A hospital group's technical services move meals, linen and sterile goods through a service tunnel. Porters push the containers by hand, and the floor is crowded. The group needs a driverless overhead monorail carrier that collects one roll container at a station, runs a closed lane and hands the container over at the next station. Each carrier comes with one container and a 3.6 m length of track. The group's own workshop builds and repairs them.

The existing track is the standard 240 × 80 mm monorail section, with a ten-pole, 400 V conductor line at 14 mm pitch on the walkway side. Every station has a lifting table that raises containers from the floor. Door contacts and stop buttons keep people out of the lane, and their signals arrive over the conductors. Carriers queue behind each other. A dead carrier must be movable by hand. Containers are washed after every trip.

| Need | Target or limit |
|---|---|
| Output | 40 a year |
| Goods | 300 kg, including 40 kg on each of two upper levels |
| Proof load where the container is held | 500 kg |
| Loaded moving mass | at most 750 kg |
| Speed | 1 m/s |
| Stop from full speed, loaded | within 0.6 m |
| Smallest curve, at the rail's middle | 1,100 mm radius |
| Rail top / ceiling steel above floor | 2,150 / 2,500 mm |
| Reach from rail's middle at rail height, walkway side | at most 160 mm |
| Width / length, with container | at most 1,100 / 1,600 mm |
| Container's clearance above floor in transit | at least 80 mm |
| Container volume | at least 0.6 m³ |
| Container misplaced at the station | up to 15 mm each way |
| Table running past its command | up to 8 mm |
| Control electronics | IP54, 5 to 35 °C; exchanged in 20 minutes |
| Parts and shop time, carrier and container | €20,000 |

# The design

**What hangs on the rail**

My first estimate is 200 kg for the carrier and 100 kg for the container. With 300 kg of goods that is 600 kg, and I design for 660 kg in motion. Evenly loaded, each of two wheels carries 660 × 9.81 / 2 = 3.2 kN. If the goods sit 260 mm aft, the rear wheel gains 300 × 9.81 × 260 / 600 = 1.3 kN and carries 4.5 kN. With the centre of mass about 1.1 m below the rail's top, braking at 1 m/s² briefly adds 660 × 1 × 1.1 / 0.6 = 1.2 kN. The bought 160 mm polyurethane wheel is rated at 650 kg, or 6.4 kN.

The load hangs below the rail, so braking unloads the front wheel and loads the rear one. Accelerating does the opposite. The drive therefore belongs at the front and the stronger brake at the rear.

**Getting round the curve**

A rigid carriage with wheels 600 mm apart would stand 300² / (2 × 1,100) = 41 mm off the curve at its middle. Guide rollers with 0.5 mm of gap can't allow that. I use two trolleys, each swivelling under its own wheel on a 25 mm pin. The curve needs asin(300 / 1,100) = 16°, and the swivels allow 25°.

A 900 mm wheelbase would share the load better. It would need 24° and make the carrier 300 mm longer, about 1,740 mm against a limit of 1,600 mm. I keep 600 mm.

**A motor that can't sit beside its wheel**

The simplest drive is a gearmotor on the wheel's axle. The bought monorail gearbox is 150 mm deep. Pointing outward, with its mounting face 55 mm from the rail's middle, it would reach 205 mm, and only 160 mm is free. So the gearmotor lies under the rail, and an 8 mm pitch toothed belt runs up inside the column.

The column is 85 mm deep because pulley, end washer and bolt must fit behind its cover. Cover screws included, the carrier reaches 143 mm at rail height.

**Driving and stopping**

Rolling drag at an assumed 2 % is 130 N, and 0.5 m/s² takes 330 N more, together 460 N. At the wheel that is 460 × 0.0796 = 37 N·m. A 0.55 kW motor at 1,400 rpm gives 3.75 N·m. Through 11.7:1 that becomes 44 N·m before losses, so the drive must be 84 % efficient. The wheel turns at 120 rpm, which gives 1.0 m/s. At the 700 N peak the belt pulls 1,094 N; it may pull 2,000 N.

One brake isn't enough. The rear axle brake gives 32 / 0.0796 = 400 N. The motor's brake gives 1.8 × 11.7 / 0.0796 = 265 N; with the goods aft, a stronger one would only make the unloaded front wheel slip. Together they stop the carrier in 660 × 1² / (2 × 665) = 0.50 m, before brake delay and wheel slip. With goods aft and a grip of 0.3, I estimate 0.53 m, as rolling drag about makes up for the brakes' delay.

**Column, load bar and frame**

Each column is a welded channel of S355: two 6.35 mm cheeks and a 9.53 mm wall. Its weakest section is the neck beside the load bar, where the cheeks are only 64 mm deep and a 6.35 mm web ties them. There 4.5 kN acts 99 mm from the section's middle, and 444 N·m over 9,760 mm³ gives 46 MPa. Room inside sets the size, not strength.

A 60 × 80 × 4 mm tube joins the trolleys. The rear pin puts about 3.9 kN into it, 190 mm from the middle of the nearest pad: 740 N·m / 22,000 mm³ = 34 MPa. Braking briefly adds up to a third to both stresses. With goods aft, the gripping frame's rear cross tube sees 2.8 kN × 340 mm / 17,500 mm³ = 54 MPa. S235 is enough for both.

**Holding a container that arrives crooked**

Since the stations lift, the carrier needs no hoist. I considered sliding pins in eyes, but they need close alignment before they enter. Instead, four hooks swing under two 25 mm bars on the container's roof. Each seat has a 5 mm lip, so a hanging container can't be released. The table lifts it 10 mm before the hooks open.

Acetal guides with conical collars on the bars catch 17 mm of error along the rail and more across it. Their notches allow another 10 mm of lift. Beyond that the trolleys rise 2 mm onto up-stops, which spares sensors and rollers.

At proof load each hook carries 1,230 N, 45 mm from the bar's support: 56 N·m / 1,534 mm³ = 36 MPa. Goods 260 mm aft put more on each rear hook, about 1,480 N, and the bar then sees 44 MPa. The proof test must cover that case too. One 500 N actuator on a 65 mm lever gives about 31 N·m, and a crossed link turns the second shaft the opposite way. The hooks move only when unloaded; I allow 19 N·m for that, to be measured.

**A container that is washed and rolls underneath**

The body's frame is stainless tube with 1.5 mm walls. The floor falls 1.5° from a middle ridge to drain notches at both ends. End panels and shelves are aluminium to save mass. The space between the frame members is 0.84 × 1.04 × 0.81 m, or 0.71 m³.

The castors hang 99 mm above the floor. That drop also lets a standing container roll under the shut hooks with 22 mm to spare.

**Forty a year, in a workshop**

Cast columns would need patterns for two variants, and the €20,000 leaves little room for them. Laser-cut plate needs a welding jig, and the two trolleys share arms, webs, roller plates, axles and housings. Welding moves bores, so the seats for the bearing housings are bored after the last seam, and both swivel seats are drilled and reamed in one pass. Covers are flat or folded sheet. The hood is ABS, vacuum formed over one tool with 3° of draft. Wheels, guide rollers, gearmotor, brakes, castors and the conductor line are bought.

**Power, signals and queueing**

Sprung collectors ride inside the idler's column. The copper lies 9.5 mm behind a 5.5 mm slot. Cables cross each swivel in a slack loop.

The control box has no vents. Its 0.45 m² of wall sheds 55 W at a rise of 22 K, so it reaches 57 °C inside on a 35 °C day. The units must be rated for that, or the box enlarged.

A distance sensor slows the carrier 3.2 m behind another and halts it at 0.6 m. In curves it looks past the carrier ahead, so the conductor that permits full speed must be dead there and on the approach. Sprung bumpers with 30 mm of stroke back this up at creep speed.

**Assembly and service**

The rail is bolted up with its conductors. Trolleys, load bar and frame are welded, machined and coated, then fitted out separately. The swivel pins join the trolleys to the bar, and eight M12 bolts hold the frame under it. The carrier slides onto the open rail end before the end stops go on.

The control box comes off after sixteen keyed plugs, an earth lead and four screws. To push a dead carrier, a porter turns its isolator off and opens the gearbox clutch with its lever. The axle brake has a lever too, but that must be held while pushing and sits at axle height, 2,150 + 80 = 2,230 mm above the floor, out of reach from beside the container. So each carrier comes with a hand-held 24 V battery on a 2 m lead. The brake's plug, 1,730 mm above the floor, moves from the control box to this lead, and the brake stays lifted only while the battery's button is held. At the brake's 1 A, 2 Ah last up to two hours. Battery and lead aren't in the model yet, so this need stays open.

**Check against the brief**

- Output of 40 a year: the processes suit it, as no part needs a costly tool; shop hours are still to be checked.
- Goods, 300 kg and 40 kg on each upper level: 40 kg spread over a shelf gives 392 N × 1,030 mm / 8 / 741 mm³ = 68 MPa, the rest on one floor beam 38 MPa; to be load tested.
- Proof load, 500 kg: calculated for the container's bars, still to be for hooks, shafts and bushes; to be tested.
- Moving mass: 660 kg allowed for; to be weighed. The carrier may reach 218 kg and the container 140 kg, which uses up that allowance.
- Speed: met, 1.0 m/s; steady running needs only the 130 N of drag. Full acceleration at rated torque depends on the 84 % efficiency and is to be tested.
- Stopping: 0.53 m estimated; to be tested.
- Curve: to be tested. The swivels use 16° of their 25°, but the guide rollers pass with less than 0.1 mm to spare. Rail tolerance can use that up, so their 0.5 mm gap must grow first.
- Rail and ceiling heights: met, 2,150 and 2,500 mm.
- Reach at rail height: met, 143 mm on the straight and 151 mm on the inside of the smallest curve, of 160 mm.
- Width and length: met, 996 mm over the corner rollers and 1,442 mm over the bumpers, of 1,100 and 1,600 mm.
- Floor clearance: met, 99 mm against 80 mm.
- Volume: met, 0.71 m³ against 0.6 m³.
- Misplacement: the guides reach 17 mm in the tighter direction; whether they pull a full container over is to be tested.
- Table overrun: met, 10 mm against 8 mm.
- IP54, temperature and the 20-minute exchange: to be tested, once the units are rated for 57 °C.
- Cost: not costed; quotes and shop hours must be added up before release. Laser-cut plate, shared trolley parts and bought drive units serve it.
- Washing: the floor drains; whether the aluminium stands the detergent must be settled with the buyer.

The weak spots stay open. With the motor's brake failed, stopping takes 660 / (2 × 400) = 0.83 m; with the axle brake failed, 660 / (2 × 265) = 1.25 m. Rolling drag shortens both somewhat, but not to 0.6 m. A brake that fails unnoticed could let the carrier run into someone who has just opened a lane door, so once a day the controller stops the carrier from 0.5 m/s with each brake alone, in the closed lane and with an empty container. If either needs a tenth more distance than when the carrier was new, the other brake drops too and the carrier stays parked. With both brakes just short of that limit, the loaded carrier stops in about 0.53 × 1.1 = 0.58 m. The model's controls lack this test so far. A brake that fails between two tests still goes unnoticed, so the buyer must be asked for lane doors that stay locked until the carriers stand. The bumpers protect only at creep. The carrier doesn't detect people and relies on the closed lane. The battery can't lift an axle brake whose coil has failed. The track's section must then be locked off, as the 400 V collectors sit behind the same column cover. Cover, encoder, release lever and brake come off next, from steps, and the carrier is pushed without a brake. A cable down from the release lever must replace this. The actuator uses only 39 mm of its 300 mm stroke.

design.py (build123d, millimetres) builds the pieces and their assembly, and ends with product, the parts list, where each made piece names the folder of its shop programs. Its other words: bodies: what moves as one, the first standing still; joins: how the copies of a body hold; joints: a tree, each at 0 in the pose drawn; stops: copies that meet at the end of a range; loops: pins that close a linkage; couples: gears, screws, belts and cables; springs: their two ends; cables: drawn only; order: each copy with the way it comes from, and how far; show: about six seconds of the product at work; stands: false if it is held, hung or bolted down; mounted: what a wall, door or bench holds; along: threaded on before the wire is fixed; carries: the load of its use; yearly: how many are made in a year; spec: the ratings, loads, sizes and flows of such a product; drives: what moves each axis; tools: tool points with their payload; unit: two parts of one bought reducer or screw; tolerances: datums, sizes and fits that matter, by piece. Part 1 of 5:

FILE: design.py
"""Overhead monorail carrier for hospital containers, on a section of its track, with one container.

x runs across the rail, y along it (the nose points to -y), z up. Heights are given from the tunnel's floor.
The castors hang FLOOR_GAP above that floor, so that a container which stands on it passes under the shut hooks.
The assembly's z = 0 is the hanging castors' underside
"""

import math
from contextlib import contextmanager
from functools import cache

from build123d import *


# ---------------------------------------------------------------- sizes

# Stock sheet and plate
T_SKIN, T_SHEET, T_TRAY, T_CHEEK, T_WALL, T_PLATE, T_HEAVY = 1.21, 1.9, 3.04, 6.35, 9.53, 12.7, 15.88

# Metric fasteners
PITCH = {3: 0.5, 4: 0.7, 5: 0.8, 6: 1, 8: 1.25, 10: 1.5, 12: 1.75}
CORE = {3: 2.5, 4: 3.3, 5: 4.2, 6: 5, 8: 6.8, 10: 8.5, 12: 10.2}
CLEAR = {3: 3.4, 4: 4.5, 5: 5.5, 6: 6.6, 8: 9, 10: 11, 12: 13.5}
CLINCH = {4: (5.4, 7.9, 2), 5: (6.4, 8.7, 2), 6: (8.7, 11, 4)}  # self-clinching nuts: hole, body, height
RIVET_D, RIVET_HOLE = 4, 4.1
KEY_W, KEY_H, KEY_DEPTH, KEY_HUB = 8, 7, 4, 15.8  # DIN 6885 on a 25 mm shaft
HUB_BORE, HUB_LEAD = 25.03, 0.5  # slides on drawn bar

# Track: standard 240 x 80 electric monorail section; heights are taken from its top
RAIL_TOP, RAIL_H, RAIL_W, RAIL_L, RAIL_START = 2150, 240, 80, 3600, -2460
FLANGE_H, WEB_T = 28, 8  # hollow flanges
POLE_PITCH, POLES = 14, 10
POLE_Z = [-59 - POLE_PITCH * k for k in range(POLES)]
POLE_MID = (POLE_Z[0] + POLE_Z[-1]) / 2
SHEATH_BACK, SHEATH_FACE, SHEATH_H, SHEATH_SLOT = -11, -25, 12, 5.5
COPPER_FACE, COPPER_T, COPPER_H = -15.5, 3, 9  # the test finger of IEC 60529 wedges in the slot 4 short of the copper
CAP_L, CAP_LAP = 36, 16  # feed terminal and end cap enclose the conductors' ends
EXPANSION_GAP = 6  # the conductors are fixed at the feed terminal; their PVC sheaths grow through the clips into the end cap
CONDUCTOR_START, CONDUCTOR_L = RAIL_START + CAP_L - CAP_LAP + EXPANSION_GAP, RAIL_L - 2 * (CAP_L - CAP_LAP) - EXPANSION_GAP
ZONE_POLE, ZONE_Y, ZONE_GAP = 4, -430, 50  # this conductor permits full speed; it is dead for the last 1100 before the front stop
CLIP_Y = [-2236 + 230 * k for k in range(15)]
HANGER_Y = [-2300, -700, 900]
HANGER_IN, HANGER_OUT, HANGER_TOP = 125, 195, 350
FOOT_HOLES = [(y, -RAIL_H / 2 + z) for y in (-35, 35) for z in (-42, 42)]
STOP_FOOT, STOP_Z, STOP_HOLES, BUFFER_L = 90, 34, (20, 55), 20  # end stops of this section, for the monitored creep speed (7 J)
CAP_HOLES, RAIL_EARTH = [(10, z) for z in (-62, 62)], (RAIL_L - 40, POLE_Z[3])
LINK_AT, LINK_TILT, LINK_L, LINK_W = (347, -264), 16, 250, 98  # the track's infrared transceiver
LINK_HOLES = [(x, -40) for x in (-30, 30)] + [(0, 40 - LINK_L)]
LINK_T = 70
WINDOW_L, WINDOW_W, LAMP_DOWN, LINK_GLAND_X, LINK_GLAND_H = 214, 50, 90, 28, 50  # the dark window fills its side toward the carrier's data link
ARM_FRONT = HANGER_Y[1] - T_PLATE / 2 - T_CHEEK
ARM_HOLES = [(160, -95), (160, -145)]

# Trolley: origin on the rail's top under the wheel
WHEELBASE, SWIVEL = 600, 25
COLUMN_OUT, COLUMN_IN, COLUMN_HALF = -140, -55, 92
INSIDE_HALF, WALL_BACK = COLUMN_HALF - T_CHEEK, COLUMN_IN - T_WALL
HEAD_LOW, HEAD_TOP, HEAD_X, HEAD_RIDGE = 25, 202, 73, -12
HEAD_KNEE = HEAD_TOP - (HEAD_X - HEAD_RIDGE)
STRIP_W = 12
STRIP_X, STRIP_Y = COLUMN_OUT + T_SHEET + STRIP_W / 2, INSIDE_HALF - STRIP_W / 2
COVER_Z = [-640, -380, -120, 140]
GUARD_HOLES = [(x, y) for x in (-115, -80) for y in (-55, 55)]
WHEEL_D, WHEEL_W, TREAD_T, TREAD_SQUEEZE = 160, 46, 8, 0.4
WHEEL_Z = WHEEL_D / 2 - TREAD_SQUEEZE
AXLE_D, AXLE_COLLAR, AXLE_END, SPACER_T = 25, 49.5, 34, 3
BEARING_D, BEARING_W, BEARING_X = 62, 17, -4  # 6305
BALL_D, AXLE_SHOULDER, HOUSING_SHOULDER = 11.5, 32, 55  # the balls and the abutments of a 6305
HOUSING_D, HOUSING_FLANGE, HOUSING_PCD, HOUSING_L = 72, 110, 92, 83  # the axle floats by 0.5 between its shoulders
BEARING_SEAT, AXLE_SEAT = BEARING_D + 0.015, AXLE_D + 0.007  # the middles of H7 and k5: only the rings that turn are tight
HUB_L, WASHER_T = AXLE_END + 1, 5
PULLEY_X = BEARING_X - 2 * BEARING_W - AXLE_COLLAR
ROLLER_D, ROLLER_W, ROLLER_HUB, ROLLER_Y, ROLLER_GAP = 60, 20, 48, 128, 0.5  # the gap passes curves of 1100 radius
ROLLER_X = RAIL_W / 2 + ROLLER_GAP + ROLLER_D / 2
STUD_FLATS, STUD_NECK, STUD_PLAY, STUD_SHANK, STUD_TIP, STUD_HOLE = 19, 29, 0.2, 32, 4, 12.2
PLATE_END, PLATE_LEFT, PLATE_RIGHT = 152, -100, 95
LOWER_PLATE = -RAIL_H - HEAD_LOW
LUG_X, LUG_H = 15, 19.05
UP_STOP_Y, UP_STOP_GAP = 100, 2  # under the rail; sensors and guide rollers keep their places when the trolley is lifted

# Drive: 8M belt on two 40 tooth pulleys, from the gearmotor under the rail. It may pull 2000 N: 1.8 times the drive's peak of 1094 N
BELT_PITCH, BELT_W, BELT_T, PULLEY_TEETH = 8, 30, 2.6, 40
TENSIONER_D, TENSIONER_W, TENSIONER_NECK, TENSIONER_FLATS = 85, BELT_W + 6, 25, 24  # flat, on the belt's back
PULLEY_R = PULLEY_TEETH * BELT_PITCH / math.tau - 0.69
BELT_X = WALL_BACK - TENSIONER_NECK - TENSIONER_W / 2
OUTPUT_Z, GEAR_SPIGOT, GEAR_PCD = -390, 70, 100
GEAR_BEARING_D = 52
WORM_X, WORM_Z, LAY_Z, BELL_END = 80, -45, -90, -135  # from the gearbox's mounting face and output axis
WORM_RATIO, SPUR_RATIO = 7.8, 1.5
TENSIONER_AT, TENSIONER_SLOT = (26, -150), 16  # the slot takes belts of 1275 to 1285
JACK_AT, JACK_L = (WALL_BACK - 12, TENSIONER_AT[1]), 70  # this screw sets 550 N in each run, and stays against the stud as its stop
TENSIONER_SHANK = 27  # clears the conductors' clips, which come 7 nearer in the tightest curve
COLLECTOR_HOLES = [(y, POLE_MID + z) for y in (-20, 20) for z in (-92, 92)]
JUNCTION_AT, WALL_GLAND, BRAKE_GLAND, WALL_EARTH = (-114, -95), (45, -330), (0, -330), (-55, -225)

# Axle brake: on the idler wheel, which braking loads, and with no belt or clutch between it and the rail
BRAKE_D, BRAKE_T, BRAKE_PCD, BRAKE_HUB_L = 140, 20, 124, 20
CUP_L, CUP_FLOOR = 24, 6
BRAKE_X = WALL_BACK - CUP_L
RELEASE_Z, RELEASE_ROOT, RELEASE_THREAD = BRAKE_T + 6, 68, 10  # its hand release
ENCODER_X, ENCODER_LEG = PULLEY_X - BRAKE_HUB_L, 50

# Gripping frame and load bar: heights from the floor
FRAME_Z, FRAME_H, FRAME_L, SHAFT_X = 1410, 80, 910, 340
SIDE_W, END_W, CROSS_W, CROSS_Y, FRAME_WALL = 60, 40, 60, 110, 3
FRAME_TOP, FRAME_END = FRAME_Z + FRAME_H / 2, FRAME_L / 2
PAD_L, PAD_W, PAD_HOLES = 200, 46, (-82, -50, 50, 82)
BAR_W, BAR_H, BAR_L, BAR_WALL = 60, 80, 850, 4
BAR_LOW = FRAME_TOP + T_HEAVY + T_PLATE
BAR_TOP = BAR_LOW + BAR_H
PIN_D, PIN_PCD, BUSH_D, BUSH_FLANGE, SLEEVE_D, SLEEVE_PROUD, THRUST_T = 25, 46, 32, 4, 45, 3, 2  # the pin's seats take a stock reamer
ARM_LOW = BAR_LOW - SLEEVE_PROUD - BUSH_FLANGE - THRUST_T - RAIL_TOP  # top of the trolley's lower arm
ARM_HIGH = BAR_TOP + SLEEVE_PROUD + BUSH_FLANGE + 1 - RAIL_TOP  # underside of its upper arm
YOKE_LOW, YOKE_H = ARM_LOW - T_HEAVY, T_HEAVY + ARM_HIGH - ARM_LOW + T_PLATE
NECK_X = -(BAR_W / 2 + COLUMN_HALF * math.sin(math.radians(SWIVEL))) / math.cos(math.radians(SWIVEL))
NECK_WEB_X = -95
GREASE_Z, GREASE_D = 52, 3  # the swivel pin's cross hole, between the bushes

# Container lock
LOCK_TURN, HOOK_DROP, HOOK_LIP, HOOK_L = 35, 102, 5, 134
LIFT, OVERTRAVEL = 10, 10  # the hooks are free from 4.5 of lift; the table is told to stop at LIFT, and may run on until the guides stop it
CART_PLAY = 2  # each way, along and across, for the scatter of two weldments
CRANK_R, LINK_R = 65, 50  # the actuator's arm, and the link's, whose lower end passes over the fully raised lifting rail
LINK_SLOPE = math.degrees(math.asin(LINK_R / SHAFT_X))
LEVER_LEAN, LOBE_LEAN = math.radians(LOCK_TURN / 2 - LINK_SLOPE), math.radians(LOCK_TURN / 2 + LINK_SLOPE)
LEVER_PIN, LINK_PIN = [(r * math.sin(LEVER_LEAN), r * math.cos(LEVER_LEAN)) for r in (CRANK_R, LINK_R)]
LOBE_PIN = (-LINK_R * math.sin(LOBE_LEAN), -LINK_R * math.cos(LOBE_LEAN))
LINK_FROM, LINK_TO = (-SHAFT_X - LINK_PIN[0], LINK_PIN[1]), (SHAFT_X + LOBE_PIN[0], LOBE_PIN[1])
LINK_STROKE = round(LINK_PIN[0] - LOBE_PIN[0])
LOCK_BUSH_D, LOCK_FLANGE, DOWEL_D, DOWEL_R = 32, 2, 10, 28
DOWEL_SEAT = DOWEL_D - 0.03
SHIM_T = 0.7  # chosen at assembly, for 0.3 of end play a side
HOOK_Y = FRAME_END + T_PLATE + LOCK_FLANGE + SHIM_T + 0.3
LEVER_Y = HOOK_Y + T_PLATE
SHAFT_L = 2 * LEVER_Y + T_PLATE
PIN_SEAT = T_CHEEK + 0.3
PIN_NECK = (LEVER_Y - FRAME_END - PIN_SEAT) / 2  # puts the actuator's two eyes in one plane
LINK_Y = LEVER_Y + T_PLATE + PIN_NECK
ACTUATOR_X, ACTUATOR_L, ACTUATOR_Y = -222, 440, -(FRAME_END + LEVER_Y) / 2
SPRING_POST, SPRING_Y = (130, -25), LEVER_Y + 10
SPRING_D, SPRING_WIRE, SPRING_GROOVE_R = 17, 1.8, 5  # the lock springs' hooks pass over the shoulders of post and pin into their grooves
SPRING_MEAN_D, SPRING_SEAT = SPRING_D - SPRING_WIRE, SPRING_GROOVE_R + SPRING_WIRE
FLAG_X, FLAG_Z, TAB_L = 60, 60, 105
LOCK_EYES = (FLAG_X - 9, FLAG_X + LINK_STROKE + 9)  # shut and open: the flag covers each only in the last 2 of its stroke
CART_EYE_X, CART_EYE_Y, CART_EYE_L, CART_EYE_GAP, BRACKET_DROP = 60, 250, 60, 50, 34  # the container sensors stand inboard of the side tubes, free above
GUIDE_T, GUIDE_HOLES = 20, [(-26, -55), (26, -55)]
RATING_X, RATING_W, RATING_H = 125, 90, 55

# Nose and tail: origin on the tip, at the tray's underside
NOSE_Y, NOSE_W, NOSE_L, TAIL_Y, TAIL_L = 480, 340, 365, 300, 195  # tips, from the trolley's middle
TRAY_Z, TRAY_H, TRAY_START = ARM_HIGH + T_PLATE, 66, 14
TRAY_BOLTS = [(x, y) for x in (-30, 30) for y in (120, 240)]  # from the trolley's middle
BAND_LOW, BAND_TOP, BAND_V, BAND_R = -16, 104, 87, 16
BAND_SCREWS, TAIL_SCREWS = [(40, 36), (180, 45)], [(40, 36), (160, 36)]
HOOD_RIM, HOOD_TOP, HOOD_T, HOOD_DRAFT = 70, 221, 2.4, 3
PILLARS = [(-115, 60), (115, 60), (-115, 320)]
EYE_AT = (136, 41)
BUMPER_X, BUMPER_Z, BUMPER_Y, BUMPER_STROKE, BUMPER_TRIP = 70, -27.5, -5, 30, 4
BLOCK_Y, BLOCK_L, BLOCK_W, BLOCK_H, BLOCK_POCKET, BLOCK_WEB = BUMPER_Y + BUMPER_STROKE, 110, 40, 40, 30, 4
BLOCK_HOLES, BLOCK_POCKET_D = [(-13, 20), (13, 90)], 19
BALL_BUSH_D, BALL_BUSH_L = 21, 30  # two LM12UU a rod, so that a push on the bar's corner doesn't bind it
BALL_BUSH_SEAT, BALL_BUSH_Y = BALL_BUSH_D + 0.03, (BLOCK_POCKET + BLOCK_WEB, BLOCK_L - BALL_BUSH_L)
ROD_D, ROD_L, ROD_THREAD, SENSOR_GAP = 12, BUMPER_STROKE + BLOCK_L, 15, 2
ROD_COLLAR_D, ROD_COLLAR_NECK, ROD_COLLAR_L = 32, 7, 15
BUMPER_SENSOR_Y, BUMPER_SENSOR_Z = BUMPER_Y + ROD_L + ROD_COLLAR_NECK + BUMPER_TRIP, BUMPER_Z + ROD_COLLAR_D / 2 + SENSOR_GAP
NOSE_LEADS, NOSE_CLIPS = (100, 118, 136), (295, 355)  # across and along the tray
TAIL_LEADS, TAIL_CLIP = (118, 136), 175

# Control box: origin in the middle of its underside. Welded and sealed to IP54; its 0.45 m2 of wall shed 55 W at a rise of 22 K
BOX_X, BOX_L, BOX_W, BOX_H = 85, 370, 270, 200
BOX_Z = BAR_TOP + T_WALL
MOUNTS, MOUNT_H = [(x, y) for x in (-155, 160) for y in (-55, 55)], 15
BEARER_L, BEARER_Y, BEARER_SCREWS, BEARER_EARTH = 270, 55, (-30, 115), 70
BOX_SCREWS = [(x, side * BEARER_Y) for x in BEARER_SCREWS for side in (-1, 1)]
GASKET_T, GASKET_W, GASKET_SQUEEZE = 6, 14, 2
DECK_Z = T_SHEET + MOUNT_H + T_SHEET
ROW_Y, ROW_START, ROW_LENGTH = 65, -130, {-1: 260, 1: 195}
BOARD_AT, BOARD_L, BOARD_W, BOARD_T, STANDOFF_H = (110, 62), 70, 90, 1.6, 10
BOARD_HOLES = [(x, y) for x in (-30, 30) for y in (-40, 40)]
# Keyed connectors M12 (IEC 61076-2-101), M17 and M23: neck, width over flats, height of the socket, reach and leg of the angled plug
CONNECTORS, SOCKET_NECK = {12: (16, 19, 12, 29, 30), 17: (20, 24, 14, 36, 40), 23: (20, 27, 16, 42, 45)}, 10
# The half on the box and the half on the cable. At 400 V the half that feeds has the sleeves, and supply and motor differ in size
HALVES = {12: ("Socket M12", "Plug M12"), 17: ("Motor socket M17", "Motor plug M17"), 23: ("Supply inlet M23", "Supply coupler M23")}
CONTACTS, CONTACT_D, CONTACT_L = {17: (10, 6), 23: (14, 8)}, 2, 7  # their circle and number
SOCKET_Z, SOCKET_PITCH, SOCKET_LAST, MOTOR_SOCKET_X, SUPPLY_AT = 158, 25, 165, 30, (88, 88)
SOCKET_ROWS = {-1: ["stop switch", "front bumper 1", "front bumper 2", "distance", "actuator"],
               1: ["axle brake", "lock shut", "lock open", "tag reader", "rear bumper 1", "rear bumper 2", "encoder", "container 1", "container 2"]}
# name: size, place on the box's outside, way out
SOCKETS = {name: (12, (SOCKET_LAST - k * SOCKET_PITCH, end * BOX_W / 2, SOCKET_Z), (0, end, 0)) for end, row in SOCKET_ROWS.items() for k, name in enumerate(row[::-1])}
SOCKETS |= {"motor": (17, (MOTOR_SOCKET_X, -BOX_W / 2, SOCKET_Z), (0, -1, 0)), "supply": (23, (-BOX_L / 2, *SUPPLY_AT), (-1, 0, 0))}
BOARD_PLUGS = {"supply": (-15, -34), "command": (8, -34), "actuator": (0, 34)}
BOND_AT, LID_SCREWS = (160, 0), [(y, BOX_H - 12) for y in (-90, 90)]
PANEL_HOLES = {"Stop button": (-90, 140), "Reset button": (-90, 85), "Isolator": (85, 140), "Operator panel": (-5, 140)}
DATA_LINK_AT, EARTH_AT, LID_EARTH = (-60, 146), (10, 70), (-150, 45)

# The station, where the data link faces the transceiver's window; a tag SLOW_RUN ahead of it slows the carrier to creep, and another names it
STATION_Y, SLOW_RUN = ARM_FRONT - LINK_T / 2 - DATA_LINK_AT[0], 1200
TAG_Y = [travel + WHEELBASE / 2 - ROLLER_Y for travel in (STATION_Y, STATION_Y + SLOW_RUN)]

# Container
CART_W, CART_L, CART_LOW, CART_TOP = 900, 1100, 270, 1250
POST_W, TUBE_WALL, TOP_RAIL_H, SILL_H = 30, 1.5, 50, 120
OPEN_W, OPEN_L = CART_W - 2 * POST_W, CART_L - 2 * POST_W
OPEN_LOW, OPEN_TOP = CART_LOW + SILL_H, CART_TOP - TOP_RAIL_H
OPEN_H, OPEN_MID = OPEN_TOP - OPEN_LOW, (OPEN_TOP + OPEN_LOW) / 2
RING_LOW, RING_H = 218, 40
PANEL_INSET, PANEL_PLAY = 4, 3  # the end panels lap on strips, so that the welded opening may be 3 over or under size and 3 out of square
REBATE_W, REBATE_L, RIVET_ROW = 22, 790, (-330, -110, 110, 330)
REBATE_X, REBATE_Z = (OPEN_W - REBATE_W) / 2, (OPEN_H - REBATE_W) / 2
PANEL_RIVETS = [point for side in (-1, 1) for along in RIVET_ROW for point in ((side * REBATE_X, along), (along, side * REBATE_Z))]
FLUSH_HOLE, FLUSH_HEAD = 4.2, 6.5
CARD_AT, CARD_W, CARD_H = (278, 1110), 260, 170
CARD_RIVETS = [(x, z) for x in (-105, 105) for z in (-55, 55)]
GALLERY_W, GALLERY_WALL, GALLERY_L, GALLERY_Z = 25, 2, 760, 1340
GALLERY_Y = (CART_L - POST_W) / 2
LIFT_RAIL_D, LIFT_RAIL_Z = 25, FRAME_Z - HOOK_DROP
COLLAR_Y, COLLAR_D, COLLAR_CONE, COLLAR_L = FRAME_END - GUIDE_T - CART_PLAY, 72, 15, 18  # catches 17 each way along the rail
NOTCH_HALF, NOTCH_TOP = LIFT_RAIL_D / 2 + CART_PLAY, LIFT_RAIL_D / 2 + LIFT + OVERTRAVEL - HOOK_DROP  # of the centring guides
TARGET_W, CART_EYE_Z = 60, T_CHEEK / 2 + CART_EYE_GAP - HOOK_DROP
BEAM_H, BEAM_W, BEAM_Y = 70, 40, 380
FLOOR_Z = OPEN_LOW - 2 * TUBE_WALL  # its ridge, under the sills' rounded edge
T_FLOOR, FLOOR_FALL = T_TRAY, 1.5  # degrees, from the ridge to both ends
DRAIN_L, DRAIN_W, DRAIN_X = 100, 8, [OPEN_W * (k / 3 - 0.5) for k in range(4)]
BEAM_TOP = {y: FLOOR_Z - T_FLOOR - (abs(y) + BEAM_W / 2 - 2 * TUBE_WALL) * math.tan(math.radians(FLOOR_FALL)) for y in (-BEAM_Y, 0, BEAM_Y)}
BEAM_LOW = BEAM_TOP[BEAM_Y] - BEAM_H
CASTOR_X, CASTOR_H, CASTOR_D, CASTOR_TRAIL = 290, 195, 160, 45
CASTOR_HOLES = [(x, y) for x in (-52.5, 52.5) for y in (-40, 40)]  # 105 x 80 plate pattern of EN 12532 castors
CASTOR_Z = BEAM_LOW - T_WALL
FLOOR_GAP = CASTOR_Z - CASTOR_H
CORNER_X, CORNER_Y, CORNER_D, CORNER_H = CART_W / 2 + 8, CART_L / 2 + 8, 80, 34
CORNER_BUSH_L = CORNER_H + 5.6
DOOR_GAP, DOOR_RIM, HINGE_R, HINGE_Z = 3, 20, 4, (530, 1060)
GRIP_W, GRIP_H, GRIP_IN = 28, 100, 55
TOW_T, TOW_THREAD = 19.05, 18
LAP_W, BOLT_D, BOLT_AXIS, BOLT_OUT, BOLT_STROKE, KEEPER_GAP = 40, 10, 9, 18, 15, 6  # the doors' lap strip and its two spring bolts
SHELF_Z, LEDGE_W, LEDGE_T = (660, 930), 25, 3
SHELF_PLAY = 2  # to the ledges' upright legs

X, Y, Z = Vector(1, 0, 0), Vector(0, 1, 0), Vector(0, 0, 1)
CUT = Mode.SUBTRACT
SIDES = (-1, 1)

# ---------------------------------------------------------------- features


def at(point, way=Z, across=None):
    """A place whose z axis points along way."""
    way = Vector(way)
    return Location(Plane(point, x_dir=across or (Y if abs(way.X) > 0.9 else X), z_dir=way))


def circle_of(pcd, count=4, start=45):
    return [(pcd / 2 * math.cos(a), pcd / 2 * math.sin(a)) for a in (math.radians(start + 360 * k / count) for k in range(count))]


def figure(*corners, plane=Plane.XY):
    """A closed sketch; a corner given as (x, y, r) is rounded."""
    with BuildSketch() as sketch:
        with BuildLine():
            Polyline(*[corner[:2] for corner in corners], close=True)
        make_face()
        for corner in corners:
            if len(corner) == 3:
                fillet(sketch.vertices().sort_by_distance((*corner[:2], 0))[0], corner[2])
    return plane * sketch.sketch


def fold(path, t, r, plane=Plane.XY):
    """The section of a bent sheet: the metal lies left of path, and r is the inside radius."""
    points = [Vector(*p) for p in path]
    lefts = [Z.cross(b - a).normalized() for a, b in zip(points, points[1:])]
    near, far = [], []
    for k, point in enumerate(points):
        before, after = lefts[max(k - 1, 0)], lefts[min(k, len(lefts) - 1)]
        other = point + (before + after) * t / (1 + before.dot(after))
        turn = before.cross(after).Z
        radii = [(), ()] if abs(turn) < 1e-6 else [(r + t,), (r,)] if turn > 0 else [(r,), (r + t,)]
        near.append((point.X, point.Y, *radii[0]))
        far.append((other.X, other.Y, *radii[1]))
    return figure(*near, *far[::-1], plane=plane)


def spin(*profile):
    """Revolves a profile of (radius, z) about z."""
    revolve(figure(*profile, plane=Plane.XZ), Axis.Z)


def slab(x0, x1, y0, y1, z0, z1, mode=Mode.ADD):
    with Locations(((x0 + x1) / 2, (y0 + y1) / 2, (z0 + z1) / 2)):
        Box(abs(x1 - x0), abs(y1 - y0), abs(z1 - z0), mode=mode)


def rod(d, start, way, length, mode=Mode.ADD):
    with Locations(at(start, way)):
        Cylinder(d / 2, length, align=(Align.CENTER, Align.CENTER, Align.MIN), mode=mode)


def holes(d, points, way=Z, depth=None):
    """Holes through all, or from their points along way to a depth."""
    with Locations(*[at(Vector(*point), way) for point in points]):
        if depth:
            Cylinder(d / 2, depth, align=(Align.CENTER, Align.CENTER, Align.MIN), mode=CUT)
        else:
            Hole(d / 2)


def tapped(d, points, way, depth):
    """Blind threads, drilled three pitches deeper."""
    holes(d, points, way, depth)
    holes(CORE[d], points, way, depth + 3 * PITCH[d])


def hexagon(flats, z0, z1, mode=Mode.ADD):
    extrude(Plane.XY.offset(z0) * figure(*circle_of(flats / math.cos(math.pi / 6), 6, 0)), amount=z1 - z0, dir=Z, mode=mode)


def rounded(length, width, r, centre=(0, 0), plane=Plane.XY):
    return figure(*[(centre[0] + a * length / 2, centre[1] + b * width / 2, r) for a, b in ((-1, -1), (1, -1), (1, 1), (-1, 1))], plane=plane)


def box_tube(w, h, wall, length):
    """A rectangular tube along z, about its middle."""
    extrude(rounded(w, h, 2 * wall), amount=length / 2, both=True)
    extrude(rounded(w - 2 * wall, h - 2 * wall, wall), amount=length / 2, both=True, mode=CUT)


def pan(length, width, depth, t, closed=False):
    """A sheet with four edges folded up, relieved at the corners; closed: all four walls run on to the corners."""
    r = pan_radius(t)
    relief = r + 1.5 * t
    for plane, across, along in ((Plane.XZ, length, width), (Plane.YZ, width, length)):
        section = fold([(-across / 2, depth), (-across / 2, 0), (across / 2, 0), (across / 2, depth)], t, r, plane)
        extrude(section, amount=along / 2 - relief, both=True)
    if closed:
        for side in SIDES:
            slab(side * length / 2, side * (length / 2 - t), t + 0.3 - width / 2, width / 2 - t - 0.3, relief + t, depth)
            slab(t + 0.3 - length / 2, length / 2 - t - 0.3, side * width / 2, side * (width / 2 - t), relief + t, depth)


def pan_radius(t):
    return {T_SKIN: 1.3, T_SHEET: 2, T_TRAY: 3.2}[t]


def hub_keyway(z0, z1):
    slab(0, KEY_HUB, -KEY_W / 2, KEY_W / 2, z0, z1, CUT)


# ---------------------------------------------------------------- standard parts


@cache
def make_cap_screw(d, length):
    with BuildPart() as screw:
        head = {3: 5.5, 4: 7, 5: 8.5, 6: 10, 8: 13}[d] / 2
        spin((0, -length), (0.4 * d, -length), (d / 2, 0.1 * d - length), (d / 2, 0), (head, 0), (head, 0.9 * d), (head - 0.1 * d, d), (0, d))
        hexagon({3: 2.5, 4: 3, 5: 4, 6: 5, 8: 6}[d], 0.45 * d, d, CUT)
    return screw.part


@cache
def make_button_screw(d, length):
    with BuildPart() as screw:
        head, high = {4: 7.6, 5: 9.5, 6: 10.5, 8: 14}[d] / 2, 0.55 * d
        spin((0, -length), (0.4 * d, -length), (d / 2, 0.1 * d - length), (d / 2, 0), (head, 0), (head, 0.15 * high),
             (0.8 * head, 0.62 * high), (0.45 * head, high), (0, high))
        hexagon({4: 2.5, 5: 3, 6: 4, 8: 5}[d], 0.35 * high, high, CUT)
    return screw.part


@cache
def make_countersunk_screw(d, length):
    with BuildPart() as screw:
        spin((0, -length), (0.4 * d, -length), (d / 2, 0.1 * d - length), (d / 2, -0.62 * d), (1.12 * d, 0), (0, 0))
        hexagon(4, -0.4 * d, 0, CUT)
    return screw.part


@cache
def make_hex_bolt(d, length):
    with BuildPart() as bolt:
        spin((0, -length), (0.42 * d, -length), (d / 2, 0.08 * d - length), (d / 2, 0), (0, 0))
        hexagon({8: 13, 10: 16, 12: 18}[d], 0, {8: 5.3, 10: 6.4, 12: 7.5}[d])
    return bolt.part


@cache
def make_nut(d, flats, high, collar=0):
    with BuildPart() as nut:
        hexagon(flats, 0, high)
        if collar:
            rod(0.9 * flats, (0, 0, high), Z, collar)
        Hole(d / 2)
    return nut.part


@cache
def make_ring(bore, outside, high):
    with BuildPart() as ring:
        rod(outside, (0, 0, 0), Z, high)
        Hole(bore / 2)
    return ring.part


@cache
def make_inner_ring(bore, outside, width):
    return make_ring(bore, bore + 0.32 * (outside - bore), width)


@cache
def make_outer_ring(bore, outside, width):
    """With its balls and seals."""
    inner, lip = (bore + 0.32 * (outside - bore)) / 2 + 0.04, (outside - 0.3 * (outside - bore)) / 2
    with BuildPart() as ring:
        spin((inner, 0.3), (lip, 0.3), (lip, 0), (outside / 2, 0), (outside / 2, width), (lip, width), (lip, width - 0.3), (inner, width - 0.3))
    return ring.part


@cache
def make_axle_inner_ring():
    with BuildPart() as ring:
        add(make_inner_ring(AXLE_D, BEARING_D, BEARING_W))
        with Locations((0, 0, BEARING_W / 2)):
            Torus((AXLE_D + BEARING_D) / 4, BALL_D / 2 + 0.1, mode=CUT)
    return ring.part


@cache
def make_axle_outer_ring():
    """Its balls run in the inner ring's groove, and are drawn as one ring"""
    with BuildPart() as ring:
        add(make_outer_ring(AXLE_D, BEARING_D, BEARING_W))
        with Locations((0, 0, BEARING_W / 2)):
            Torus((AXLE_D + BEARING_D) / 4, BALL_D / 2)
    return ring.part


@cache
def make_e_clip(groove):
    outside, thick = {8: (16, 1), 9: (18.5, 1.1)}[groove]
    with BuildPart() as clip:
        rod(outside, (0, 0, 0), Z, thick)
        Hole(groove / 2)
        slab(0, outside, -0.42 * groove, 0.42 * groove, 0, thick, CUT)
    return clip.part


@cache
def make_key(length, form="A"):
    """Lies on z = 0, along x. Form A has round ends, form B square ones."""
    with BuildPart() as key:
        slab(-length / 2, length / 2, -KEY_W / 2, KEY_W / 2, 0, KEY_H)
        if form == "A":
            fillet(key.edges().filter_by(Axis.Z), KEY_W / 2 - 0.01)
    return key.part


@cache
def make_dowel():
    with BuildPart() as dowel:
        spin((0, 0), (4, 0), (DOWEL_D / 2, 1), (DOWEL_D / 2, 23), (4, 24), (0, 24))
    return dowel.part


@cache
def make_solid_rivet(grip):
    with BuildPart() as rivet:
        head = [(0, 2.4), (1.4, 2.15), (2.7, 1.3), (3.5, 0), (RIVET_D / 2, 0)]
        spin(*head, *[(r, -grip - z) for r, z in head[::-1]])
    return rivet.part


@cache
def make_grease_nipple():
    """Cone type to DIN 71412 A."""
    with BuildPart() as nipple:
        spin((0, -6), (4.2, -6), (5, -5.2), (5, 0), (4, 0), (4, 4), (2.4, 6), (2.4, 8), (3.25, 9), (3.25, 10), (2, 12), (0, 12))
        hexagon(11, 0, 4)
    return nipple.part


@cache
def make_tube_plug(w, h, wall):
    with BuildPart() as plug:
        extrude(rounded(w, h, 2 * wall), amount=3, dir=Z)
        chamfer(plug.edges().group_by(Axis.Z)[-1], 1)
        extrude(rounded(w - 2 * wall, h - 2 * wall, wall), amount=12, dir=-Z)  # its ribs are drawn as squeezed
        extrude(rounded(w - 2 * wall - 4, h - 2 * wall - 4, 1), amount=12, dir=-Z, mode=CUT)
    return plug.part


@cache
def make_earth_stud():
    with BuildPart() as stud:
        spin((0, 0), (2.5, 0), (2.5, 11.4), (1.9, 12), (0, 12))
    return stud.part


@cache
def make_blind_rivet(grip):
    """Its countersunk head lies flush in z = 0."""
    with BuildPart() as rivet:
        spin((0, 0), (FLUSH_HEAD / 2, 0), (RIVET_D / 2, (RIVET_D - FLUSH_HEAD) / 2), (RIVET_D / 2, -grip), (3, -grip), (2.2, -grip - 2.4), (0, -grip - 2.4))
    return rivet.part


@cache
def make_barrel_sensor(d, length):
    """Threaded barrel to IEC 60947-5-2; its face is on z = 0."""
    with BuildPart() as sensor:
        spin((0, 0), (d / 2 - 0.6, 0), (d / 2, -0.6), (d / 2, 8 - length), (d / 2 - 1.5, 7 - length), (d / 2 - 1.5, -length), (0, -length))
    return sensor.part


@cache
def make_gland():
    with BuildPart() as gland:
        spin((0, -8), (8, -8), (8, 2), (7.6, 2), (7.6, 5.5), (10.6, 5.5), (10.6, 19), (7.6, 25), (0, 25))
        hexagon(19, 0, 3.5)
        Hole(5)
    return gland.part


@cache
def make_clinch_nut(d):
    shank, body, high = CLINCH[d]
    with BuildPart() as nut:
        spin((d / 2, -0.9), (shank / 2, -0.9), (shank / 2, 0), (body / 2, 0), (body / 2, high), (d / 2, high))
    return nut.part


CLIP_RISE, LOCK_WASHER_T = 4, 0.7


@cache
def make_cable_clip():
    """Sticks on z = 0; the cable runs along x."""
    with BuildPart() as clip:
        extrude(rounded(16, 16, 2), amount=0.8, dir=Z)
        extrude(figure((-4.5, 0), (4.5, 0), (4.5, 8.5, 4), (-4.5, 8.5, 4), plane=Plane.YZ), amount=4, both=True)
        holes(6, [(0, 0, CLIP_RISE)], X)
    return clip.part


@cache
def make_cable_bush():
    with BuildPart() as bush:
        spin((7, -T_CHEEK), (10, -T_CHEEK), (10, 0), (11.5, 0), (11.5, 1.5), (7, 1.5, 1))  # its ribs are drawn as squeezed
    return bush.part


# ---------------------------------------------------------------- track


@cache
def make_rail():
    half, web = RAIL_W / 2, WEB_T / 2
    right = [(half, 0, 2), (half, -FLANGE_H, 2), (web, -FLANGE_H, 6), (web, FLANGE_H - RAIL_H, 6), (half, FLANGE_H - RAIL_H, 2), (half, -RAIL_H, 2)]
    with BuildPart() as rail:
        extrude(figure(*right, *[(-x, z, r) for x, z, r in right[::-1]], plane=Plane.XZ), amount=RAIL_L, dir=Y)
        for x in (-20, 20):
            for z in (-FLANGE_H / 2, FLANGE_H / 2 - RAIL_H):
                extrude(rounded(24, 12, 3, (x, z), Plane.XZ), amount=RAIL_L, dir=Y, mode=CUT)
        holes(5, [(-web, y - RAIL_START, POLE_MID) for y in CLIP_Y] + [(-web, y, POLE_MID + z) for d, z in CAP_HOLES for y in (d, RAIL_L - d)], X, WEB_T)
        holes(CLEAR[8], [(-web, y + dy - RAIL_START, z) for y in HANGER_Y for dy, z in FOOT_HOLES], X, WEB_T)
        tapped(8, [(0, y, 0) for d in STOP_HOLES for y in (d, RAIL_L - d)], -Z, 18)
        holes(6, [(web, *RAIL_EARTH)], -X, WEB_T)
    return rail.part


@cache
def make_conductor_sheath():
    with BuildPart() as sheath:
        slab(SHEATH_FACE, SHEATH_BACK, 0, CONDUCTOR_L, -SHEATH_H / 2, SHEATH_H / 2)
        slab(COPPER_FACE, COPPER_FACE + COPPER_T, 0, CONDUCTOR_L, -COPPER_H / 2, COPPER_H / 2, CUT)
        slab(SHEATH_FACE, COPPER_FACE, 0, CONDUCTOR_L, -SHEATH_SLOT / 2, SHEATH_SLOT / 2, CUT)
    return sheath.part


# name: start along the rail, length
ZONE_STRIPS = {"End zone strip": (CONDUCTOR_START, ZONE_Y - ZONE_GAP - CONDUCTOR_START), "Zone isolator": (ZONE_Y - ZONE_GAP, ZONE_GAP),
               "Free zone strip": (ZONE_Y, CONDUCTOR_START + CONDUCTOR_L - ZONE_Y)}


@cache
def make_conductor_strip(length=CONDUCTOR_L):
    with BuildPart() as strip:
        slab(COPPER_FACE, COPPER_FACE + COPPER_T, 0, length, -COPPER_H / 2, COPPER_H / 2)
    return strip.part


@cache
def make_conductor_clip():
    reach = POLES * POLE_PITCH / 2
    with BuildPart() as clip:
        slab(SHEATH_BACK, -WEB_T / 2, -15, 15, -reach - 1, reach + 1)
        for k in range(POLES + 1):
            z = reach - k * POLE_PITCH
            if k != POLES / 2:
                slab(SHEATH_FACE, SHEATH_BACK, -15, 15, z - 1, z + 1)
            else:
                for side in SIDES:
                    slab(SHEATH_FACE, SHEATH_BACK, side * 7, side * 15, z - 1, z + 1)
            if k % 2:
                slab(SHEATH_FACE - 2, SHEATH_FACE, -15, 15, z - 3.5, z + 3.5)
        holes(CLEAR[5], [(-WEB_T / 2, 0, 0)], -X, 30)
        holes(11, [(-WEB_T / 2 - 3.5, 0, 0)], -X, 30)
    return clip.part


@cache
def make_conductor_cap():
    """From the rail's end along y; each conductor ends in a pocket of its own."""
    with BuildPart() as cap:
        slab(SHEATH_FACE - 2, -WEB_T / 2, 0, CAP_L, -75, 75)
        chamfer(cap.edges().group_by(Axis.X)[0], 1)
        with Locations(*[((SHEATH_FACE + SHEATH_BACK) / 2, CAP_L - CAP_LAP / 2, z - POLE_MID) for z in POLE_Z]):
            Box(SHEATH_BACK - SHEATH_FACE + 0.2, CAP_LAP, SHEATH_H + 0.2, mode=CUT)
        holes(CLEAR[5], [(0, y, z) for y, z in CAP_HOLES], X)
        holes(11, [(-WEB_T / 2 - 3.5, y, z) for y, z in CAP_HOLES], -X, 30)
    return cap.part


@cache
def make_rail_hanger():
    root, top = WEB_T / 2 + T_PLATE, HANGER_TOP - T_PLATE
    with BuildPart() as hanger:
        extrude(figure((root, -175), (HANGER_OUT, -175, 30), (HANGER_OUT, top), (-60, top), (-60, top - 40, 8), (HANGER_IN, top - 90, 30),
                       (HANGER_IN, -65, 20), (root, -65), plane=Plane.XZ), amount=T_PLATE / 2, both=True)
        holes(8, [(x, 0, z) for x, z in ARM_HOLES], Y)
    return hanger.part


@cache
def make_hanger_foot():
    with BuildPart() as foot:
        extrude(rounded(110, 130, 6, (0, -RAIL_H / 2)), amount=T_PLATE, dir=Z)
        holes(8, FOOT_HOLES)
    return foot.part


@cache
def make_hanger_head():
    with BuildPart() as head:
        extrude(rounded(280, 120, 8), amount=T_PLATE, dir=Z)
        holes(17.5, [(x, y) for x in (-105, 105) for y in (-35, 35)])  # M16 beam clamps of the ceiling steel
    return head.part


@cache
def make_end_stop():
    with BuildPart() as stop:
        extrude(fold([(0, 0), (STOP_FOOT, 0), (STOP_FOOT, 60)], T_WALL, 15, Plane.YZ), amount=30, both=True)
        holes(CLEAR[8], [(0, y) for y in STOP_HOLES])
        holes(8, [(0, STOP_FOOT, STOP_Z)], -Y, T_WALL)
    return stop.part


@cache
def make_rubber_buffer():
    with BuildPart() as buffer:
        spin((0, -10), (4, -10), (4, 0), (15, 0), (15, BUFFER_L, 3), (0, BUFFER_L))
    return buffer.part


@cache
def make_track_tag():
    with BuildPart() as tag:
        spin((0, 0), (15, 0), (14, 3), (0, 3))
    return tag.part


@cache
def make_station_magnet():
    with BuildPart() as magnet:
        rod(30, (0, 0, 0), Z, 3)
    return magnet.part


def on_transceiver(x, z):
    """A point of the slanted transceiver in the track's section."""
    point = Vector(x, z).rotate(Axis.Z, LINK_TILT)
    return LINK_AT[0] + point.X, LINK_AT[1] + point.Y


@cache
def make_transceiver_arm():
    with BuildPart() as arm:
        extrude(figure((135, -70, 8), (215, -70, 20), (365, -205, 20), (*on_transceiver(45, 0), 8), (*on_transceiver(45, 20 - LINK_L), 8),
                       (*on_transceiver(-45, 20 - LINK_L), 8), (*on_transceiver(-45, 25), 10), (235, -235, 10), (200, -270, 12), (165, -235, 10),
                       (135, -170, 10), plane=Plane.XZ), amount=T_CHEEK, dir=-Y)
        holes(CLEAR[8], [(x, 0, z) for x, z in ARM_HOLES], Y)
        holes(CLEAR[6], [(x, 0, z) for x, z in (on_transceiver(*hole) for hole in LINK_HOLES)], Y)
    return arm.part


def window_outline():
    return rounded(WINDOW_L, WINDOW_W, 6, (-LINK_L / 2, LINK_T / 2), Plane.YZ.offset(-LINK_W / 2))


@cache
def make_transceiver():
    """Hangs down y; its back is on z = 0."""
    with BuildPart() as unit:
        extrude(rounded(LINK_W, LINK_L, 12, (0, -LINK_L / 2)), amount=LINK_T, dir=Z)
        chamfer(unit.edges().group_by(Axis.Z)[-1], 5)
        extrude(rounded(64, LINK_L - 50, 6, (0, -LINK_L / 2), Plane.XY.offset(LINK_T - 2)), amount=2, dir=Z, mode=CUT)
        extrude(window_outline(), amount=2, dir=X, mode=CUT)
        for x in (-32, 32):
            for y in (-15, 15 - LINK_L):
                rod(9, (x, y, LINK_T), Z, 2.5)  # the cover's screws
        holes(6, LINK_HOLES, Z, 14)
    return unit.part


@cache
def make_transceiver_window():
    with BuildPart() as window:
        extrude(window_outline(), amount=2, dir=X)
    return window.part


@cache
def make_transceiver_lamp():
    with BuildPart() as lamp:
        spin((0, 0), (8, 0), (8, 5, 4), (0, 5))
    return lamp.part


@cache
def make_transceiver_gland():
    with BuildPart() as gland:
        spin((0, 0), (10, 0), (10, 22), (14, 24), (14, LINK_GLAND_H, 8), (0, LINK_GLAND_H))
        hexagon(27, 0, 8)
    return gland.part


@cache
def make_transceiver_plug():
    with BuildPart() as plug:
        spin((0, 0), (32, 0), (32, 30), (24, 34), (24, 52), (14, 60), (0, 60))
    return plug.part


# ---------------------------------------------------------------- trolley frame


@cache
def make_hanger_cheek():
    with BuildPart() as cheek:
        extrude(figure((COLUMN_OUT, YOKE_LOW), (NECK_X, YOKE_LOW), (NECK_X, ARM_HIGH, 4), (COLUMN_IN, ARM_HIGH), (COLUMN_IN, HEAD_LOW, 8), (HEAD_X, HEAD_LOW, 4),
                       (HEAD_X, HEAD_KNEE, 4), (HEAD_RIDGE, HEAD_TOP, 4), (COLUMN_OUT, HEAD_TOP), plane=Plane.XZ), amount=T_CHEEK / 2, both=True)
    return cheek.part


@cache
def make_junction_cheek():
    x, z = JUNCTION_AT
    with BuildPart() as cheek:
        add(make_hanger_cheek())
        holes(20, [(x + 4, 0, z)], Y)
        holes(5, [(x, 0, z + dz) for dz in (-32, 32)], Y)
        with BuildSketch(Plane.XZ), Locations((BRAKE_X - RELEASE_Z, WHEEL_Z)):
            SlotOverall(18, 8)
        extrude(amount=T_CHEEK, both=True, mode=CUT)
    return cheek.part


@cache
def make_tensioner_cheek():
    with BuildPart() as cheek:
        add(make_hanger_cheek())
        holes(8, [(JACK_AT[0], 0, JACK_AT[1])], Y)
    return cheek.part


@cache
def make_plain_wall():
    """The column's wall on the rail side; it lies on z = 0 with the trolley's y and z as its x and y."""
    with BuildPart() as wall:
        slab(-INSIDE_HALF, INSIDE_HALF, TRAY_Z, HEAD_TOP - T_SHEET, 0, T_WALL)
        holes(HOUSING_D, [(0, WHEEL_Z)])
        holes(CLEAR[8], [(y, WHEEL_Z + z) for y, z in circle_of(HOUSING_PCD)])
    return wall.part


@cache
def make_drive_wall():
    with BuildPart() as wall:
        add(make_plain_wall())
        holes(GEAR_SPIGOT, [(0, OUTPUT_Z)])
        holes(CLEAR[8], [(y, OUTPUT_Z + z) for y, z in circle_of(GEAR_PCD)])
        with BuildSketch():
            with Locations(TENSIONER_AT):
                SlotCenterToCenter(TENSIONER_SLOT, STUD_HOLE + 0.2)
        extrude(amount=T_WALL, mode=CUT)
    return wall.part


@cache
def make_idler_wall():
    with BuildPart() as wall:
        add(make_plain_wall())
        extrude(rounded(140, 156, 10, (0, POLE_MID)), amount=T_WALL, dir=Z, mode=CUT)
        holes(6, COLLECTOR_HOLES + [(0, WHEEL_Z - ENCODER_LEG), WALL_EARTH])
        holes(16, [WALL_GLAND, BRAKE_GLAND])
    return wall.part


@cache
def make_head_plate():
    """Welded from below, so that the wheel guard lies flat on it."""
    with BuildPart() as plate:
        slab(COLUMN_OUT + T_SHEET, WALL_BACK, -INSIDE_HALF, INSIDE_HALF, -T_CHEEK, 0)
        holes(6, GUARD_HOLES)
    return plate.part


@cache
def make_upper_arm():
    reach = TRAY_BOLTS[-1][1] + 20
    with BuildPart() as arm:
        tongue = [(-124, INSIDE_HALF), (-124, 72), (COLUMN_OUT + 3, 72)]  # closes the belt's room between the cover strips
        extrude(figure(*[(x, -y) for x, y in tongue[::-1]], (-45, -INSIDE_HALF, 8), (-45, -reach, 10), (45, -reach, 10), (45, 35, 30), (COLUMN_IN + 10, INSIDE_HALF), *tongue),
                amount=T_PLATE, dir=Z)
        Hole(PIN_D / 2)
        holes(8, [(x, -y) for x, y in TRAY_BOLTS])
    return arm.part


@cache
def make_lower_arm():
    with BuildPart() as arm:
        extrude(figure((COLUMN_OUT, -INSIDE_HALF), (NECK_X + 6, -INSIDE_HALF), (42, -30, 25), (42, 30, 25), (NECK_X + 6, INSIDE_HALF),
                       (COLUMN_OUT, INSIDE_HALF)), amount=T_HEAVY, dir=-Z)
        Hole(PIN_D / 2)
        holes(6, circle_of(PIN_PCD, 2, 0))
    return arm.part


@cache
def make_neck_web():
    """Ties the two arms together: the drive's peak pitches the trolley against its swivel pin with 5 kN at each"""
    with BuildPart() as web:
        slab(-INSIDE_HALF, INSIDE_HALF, ARM_LOW, ARM_HIGH, 0, T_CHEEK)
    return web.part


@cache
def make_roller_ear():
    with BuildPart() as ear:
        extrude(figure((PLATE_LEFT, COLUMN_HALF), (PLATE_RIGHT, COLUMN_HALF, 10), (PLATE_RIGHT, PLATE_END, 20), (PLATE_LEFT, PLATE_END, 20)), amount=T_HEAVY, dir=Z)
        holes(STUD_HOLE, [(side * ROLLER_X, ROLLER_Y) for side in SIDES])
        holes(CLEAR[8], [(side * LUG_X, ROLLER_Y) for side in SIDES])
    return ear.part


@cache
def make_roller_plate():
    half = [(COLUMN_IN, COLUMN_HALF), (PLATE_LEFT, COLUMN_HALF), (PLATE_LEFT, PLATE_END, 20), (PLATE_RIGHT, PLATE_END, 20), (PLATE_RIGHT, 100, 15), (20, 60, 20)]
    with BuildPart() as plate:
        extrude(figure(*half, *[(x, -y, *r) for x, y, *r in half[::-1]]), amount=T_HEAVY, dir=-Z)
        holes(STUD_HOLE, [(a * ROLLER_X, b * ROLLER_Y) for a in SIDES for b in SIDES])
        holes(18.5, [(0, side * ROLLER_Y) for side in SIDES])
    return plate.part


@cache
def make_up_stop():
    """Stands on the roller plate; tags and magnets pass through its notch."""
    half, top = RAIL_W / 2 - 2, HEAD_LOW - UP_STOP_GAP
    right = [(half, 0), (half, top, 2), (20, top, 2), (20, top - 6, 2)]
    with BuildPart() as stop:
        extrude(figure(*right, *[(-x, *rest) for x, *rest in right[::-1]], plane=Plane.XZ), amount=T_PLATE / 2, both=True)
    return stop.part


STRIP_LOW, STRIP_TOP = ARM_LOW, HEAD_TOP - T_SHEET - T_CHEEK


@cache
def make_cover_strip():
    with BuildPart() as strip:
        slab(-STRIP_W / 2, STRIP_W / 2, -STRIP_W / 2, STRIP_W / 2, STRIP_LOW, STRIP_TOP)
        holes(6, [(0, 0, z) for z in COVER_Z], X)
    return strip.part


@cache
def make_column_cover():
    with BuildPart() as cover:
        low, top = STRIP_LOW + 4, HEAD_TOP - T_SHEET
        extrude(rounded(2 * INSIDE_HALF - 1, top - low, 2, (0, (top + low) / 2)), amount=T_SHEET, dir=Z)
        holes(CLEAR[6], [(side * STRIP_Y, z) for side in SIDES for z in COVER_Z])
    return cover.part


@cache
def make_wheel_guard():
    with BuildPart() as guard:
        path = [(HEAD_X, HEAD_LOW + 2), (HEAD_X, HEAD_KNEE), (HEAD_RIDGE, HEAD_TOP), (COLUMN_OUT + T_SHEET, HEAD_TOP)]
        extrude(fold(path, T_SHEET, 2, Plane.XZ), amount=INSIDE_HALF - 0.5, both=True)
        holes(CLEAR[6], GUARD_HOLES)
    return guard.part


@cache
def make_anti_drop_lug():
    with BuildPart() as lug:
        extrude(rounded(56, 36, 6), amount=LUG_H, dir=-Z)
        holes(8, [(side * LUG_X, 0) for side in SIDES])
    return lug.part

# ---------------------------------------------------------------- wheels and rollers


@cache
def make_bearing_housing():
    """From the wheel's end, z = 0, into the column."""
    seat, outside, flange = BEARING_SEAT / 2, HOUSING_D / 2 - 0.02, BEARING_X - COLUMN_IN  # two 6305
    bore = HOUSING_SHOULDER / 2
    with BuildPart() as housing:
        spin((seat + 0.5, 0), (outside - 1, 0), (outside, 1), (outside, flange - 10), (HOUSING_FLANGE / 2, flange - 10), (HOUSING_FLANGE / 2, flange),
             (outside, flange), (outside, HOUSING_L - 1), (outside - 1, HOUSING_L), (seat + 0.5, HOUSING_L), (seat, HOUSING_L - 0.5),
             (seat, HOUSING_L - BEARING_W), (bore, HOUSING_L - BEARING_W), (bore, BEARING_W), (seat, BEARING_W), (seat, 0.5))
        holes(8, circle_of(HOUSING_PCD))
    return housing.part


KEY_L, KEY_AT = 25, AXLE_COLLAR / 2 + BEARING_W + 18


@cache
def make_axle():
    collar = AXLE_COLLAR / 2
    seat, end = collar + BEARING_W, collar + BEARING_W + AXLE_END
    fit, slip = AXLE_SEAT / 2, AXLE_D / 2 - 0.01  # g6 under the hubs
    half = [(AXLE_SHOULDER / 2, collar), (fit, collar), (fit, seat - 0.5), (slip, seat), (slip, end - 1), (slip - 1, end), (0, end)]
    with BuildPart() as axle:
        spin(*half, *[(r, -z) for r, z in half[::-1]])
        for side in SIDES:
            tapped(10, [(0, 0, side * end)], -side * Z, 23)
            with BuildSketch(Plane.YZ.offset(AXLE_D / 2 - KEY_DEPTH)):
                with Locations((0, side * KEY_AT)):
                    SlotOverall(KEY_L + 0.2, KEY_W, rotation=90)
            extrude(amount=KEY_H, mode=CUT)
    return axle.part


@cache
def make_wheel_hub():
    """About the middle of the tread; the cup takes the bearing housing."""
    rim, half, bore = WHEEL_D / 2 - TREAD_T, WHEEL_W / 2, AXLE_D / 2
    face, end = BEARING_X + SPACER_T, BEARING_X + HUB_L
    with BuildPart() as hub:
        spin((bore + 0.5, face), (rim - 10, face), (rim - 10, -half), (rim, -half), (rim, half), (26, half), (25, end), (bore + 0.5, end),
             (bore, end - 0.5), (bore, face + 0.5))
        hub_keyway(face, end)
        holes(20, circle_of(90, 6, 30))
    return hub.part


@cache
def make_wheel_tread():
    rim, half = WHEEL_D / 2 - TREAD_T, WHEEL_W / 2
    with BuildPart() as tread:
        spin((rim, -half), (WHEEL_D / 2 - TREAD_SQUEEZE, -half, 3), (WHEEL_D / 2, 0), (WHEEL_D / 2 - TREAD_SQUEEZE, half, 3), (rim, half))  # crowned
    return tread.part


@cache
def make_wheel_spacer():
    with BuildPart() as spacer:
        spin((12.6, 0), (16, 0), (16, SPACER_T), (12.6, SPACER_T))
    return spacer.part


@cache
def make_end_washer():
    with BuildPart() as washer:
        spin((CLEAR[10] / 2, 0), (20, 0), (20, WASHER_T - 1), (19, WASHER_T), (CLEAR[10] / 2, WASHER_T))
    return washer.part


def roller_core(d, width, edge=0):
    """With N7 seats for two 6001."""
    seat = 14 - 0.01
    rim = [(d / 2 - edge, 0), (d / 2, edge), (d / 2, width - edge), (d / 2 - edge, width)] if edge else [(d / 2, 0), (d / 2, width)]
    spin((seat + 0.4, 0), *rim, (seat + 0.4, width), (seat, width - 0.4), (seat, width - 8), (12.25, width - 8), (12.25, 8), (seat, 8), (seat, 0.4))


@cache
def make_roller_hub():
    with BuildPart() as hub:
        roller_core(ROLLER_HUB, ROLLER_W)
    return hub.part


@cache
def make_tensioner_roller():
    with BuildPart() as roller:
        roller_core(TENSIONER_D, TENSIONER_W, edge=0.5)
    return roller.part


@cache
def make_roller_tread():
    with BuildPart() as tread:
        edge = ROLLER_D / 2 - 0.15  # crowned
        spin((ROLLER_HUB / 2, 0), (edge, 0, 1.5), (ROLLER_D / 2, ROLLER_W / 2), (edge, ROLLER_W, 1.5), (ROLLER_HUB / 2, ROLLER_W))
    return tread.part


@cache
def make_roller_spacer(width=ROLLER_W):
    return make_ring(12.2, 16, width - 2 * 8)


@cache
def make_tensioner_spacer():
    return make_roller_spacer(TENSIONER_W)


@cache
def make_roller_stud(shank=STUD_SHANK, flats=STUD_FLATS, neck=STUD_NECK, width=ROLLER_W):
    """z = 0 bears on the plate; M12 below, the bearings above."""
    groove, tip = neck + width + STUD_PLAY, neck + width + STUD_TIP
    with BuildPart() as stud:
        spin((0, -shank), (5, -shank), (6, 1 - shank), (6, 0), (8.25, 0), (8.25, neck), (5.995, neck), (5.995, groove),
             (4.5, groove), (4.5, groove + 1.15), (5.995, groove + 1.15), (5.995, tip - 0.6), (5.4, tip), (0, tip))
        hexagon(flats, 0, neck - 3)
    return stud.part


@cache
def make_tensioner_stud():
    return make_roller_stud(TENSIONER_SHANK, TENSIONER_FLATS, TENSIONER_NECK, TENSIONER_W)


# ---------------------------------------------------------------- gearmotor and belt (bought


@cache
def make_gearbox_case():
    """Origin on the mounting face at the output axis; the motor's bell points to -y."""
    with BuildPart() as case:
        extrude(rounded(150, 208, 14, (0, -38), Plane.YZ), amount=132, dir=X)
        rod(GEAR_SPIGOT - 0.04, (0, 0, 0), -X, 8)
        rod(110, (WORM_X, -75, WORM_Z), -Y, -BELL_END - 75)
        rod(140, (WORM_X, BELL_END, WORM_Z), Y, 10)
        rod(60, (WORM_X, 75, WORM_Z), Y, 8)
        extrude(rounded(126, 190, 10, (0, -37), Plane.YZ.offset(22)), amount=110, dir=X, mode=CUT)
        holes(GEAR_BEARING_D, [(22, 0, 0), (22, 0, LAY_Z)], -X, 16)
        holes(32.1, [(22, 0, 0)], -X, 30)
        holes(96, [(WORM_X, BELL_END, WORM_Z)], Y, 50)
        holes(20, [(WORM_X, 76, WORM_Z)], -Y, 170)
        holes(8, [(0, y, z) for y, z in circle_of(GEAR_PCD)], X, 18)
    return case.part


@cache
def make_gearbox_cover():
    with BuildPart() as cover:
        extrude(rounded(150, 208, 14, (0, -38), Plane.YZ.offset(132)), amount=18, dir=X)
        for z in (0, LAY_Z):
            rod(66, (150, 0, z), X, 6)
        for y in (-62, 62):
            for z in (-128, -38, 52):
                rod(13, (150, y, z), X, 5)
        holes(GEAR_BEARING_D, [(132, 0, 0), (132, 0, LAY_Z)], X, 16)
    return cover.part


@cache
def make_clutch_lever():
    with BuildPart() as lever:  # thrown over, it frees the wheel for pushing; it is drawn engaged and fixed
        rod(26, (150, -48, 14), X, 20)
        extrude(figure((-52, 4), (44, 34), (41, 45), (-56, 22), plane=Plane.YZ.offset(160)), amount=10, dir=X)
        rod(14, (160, 42, 39), X, 26)
    return lever.part
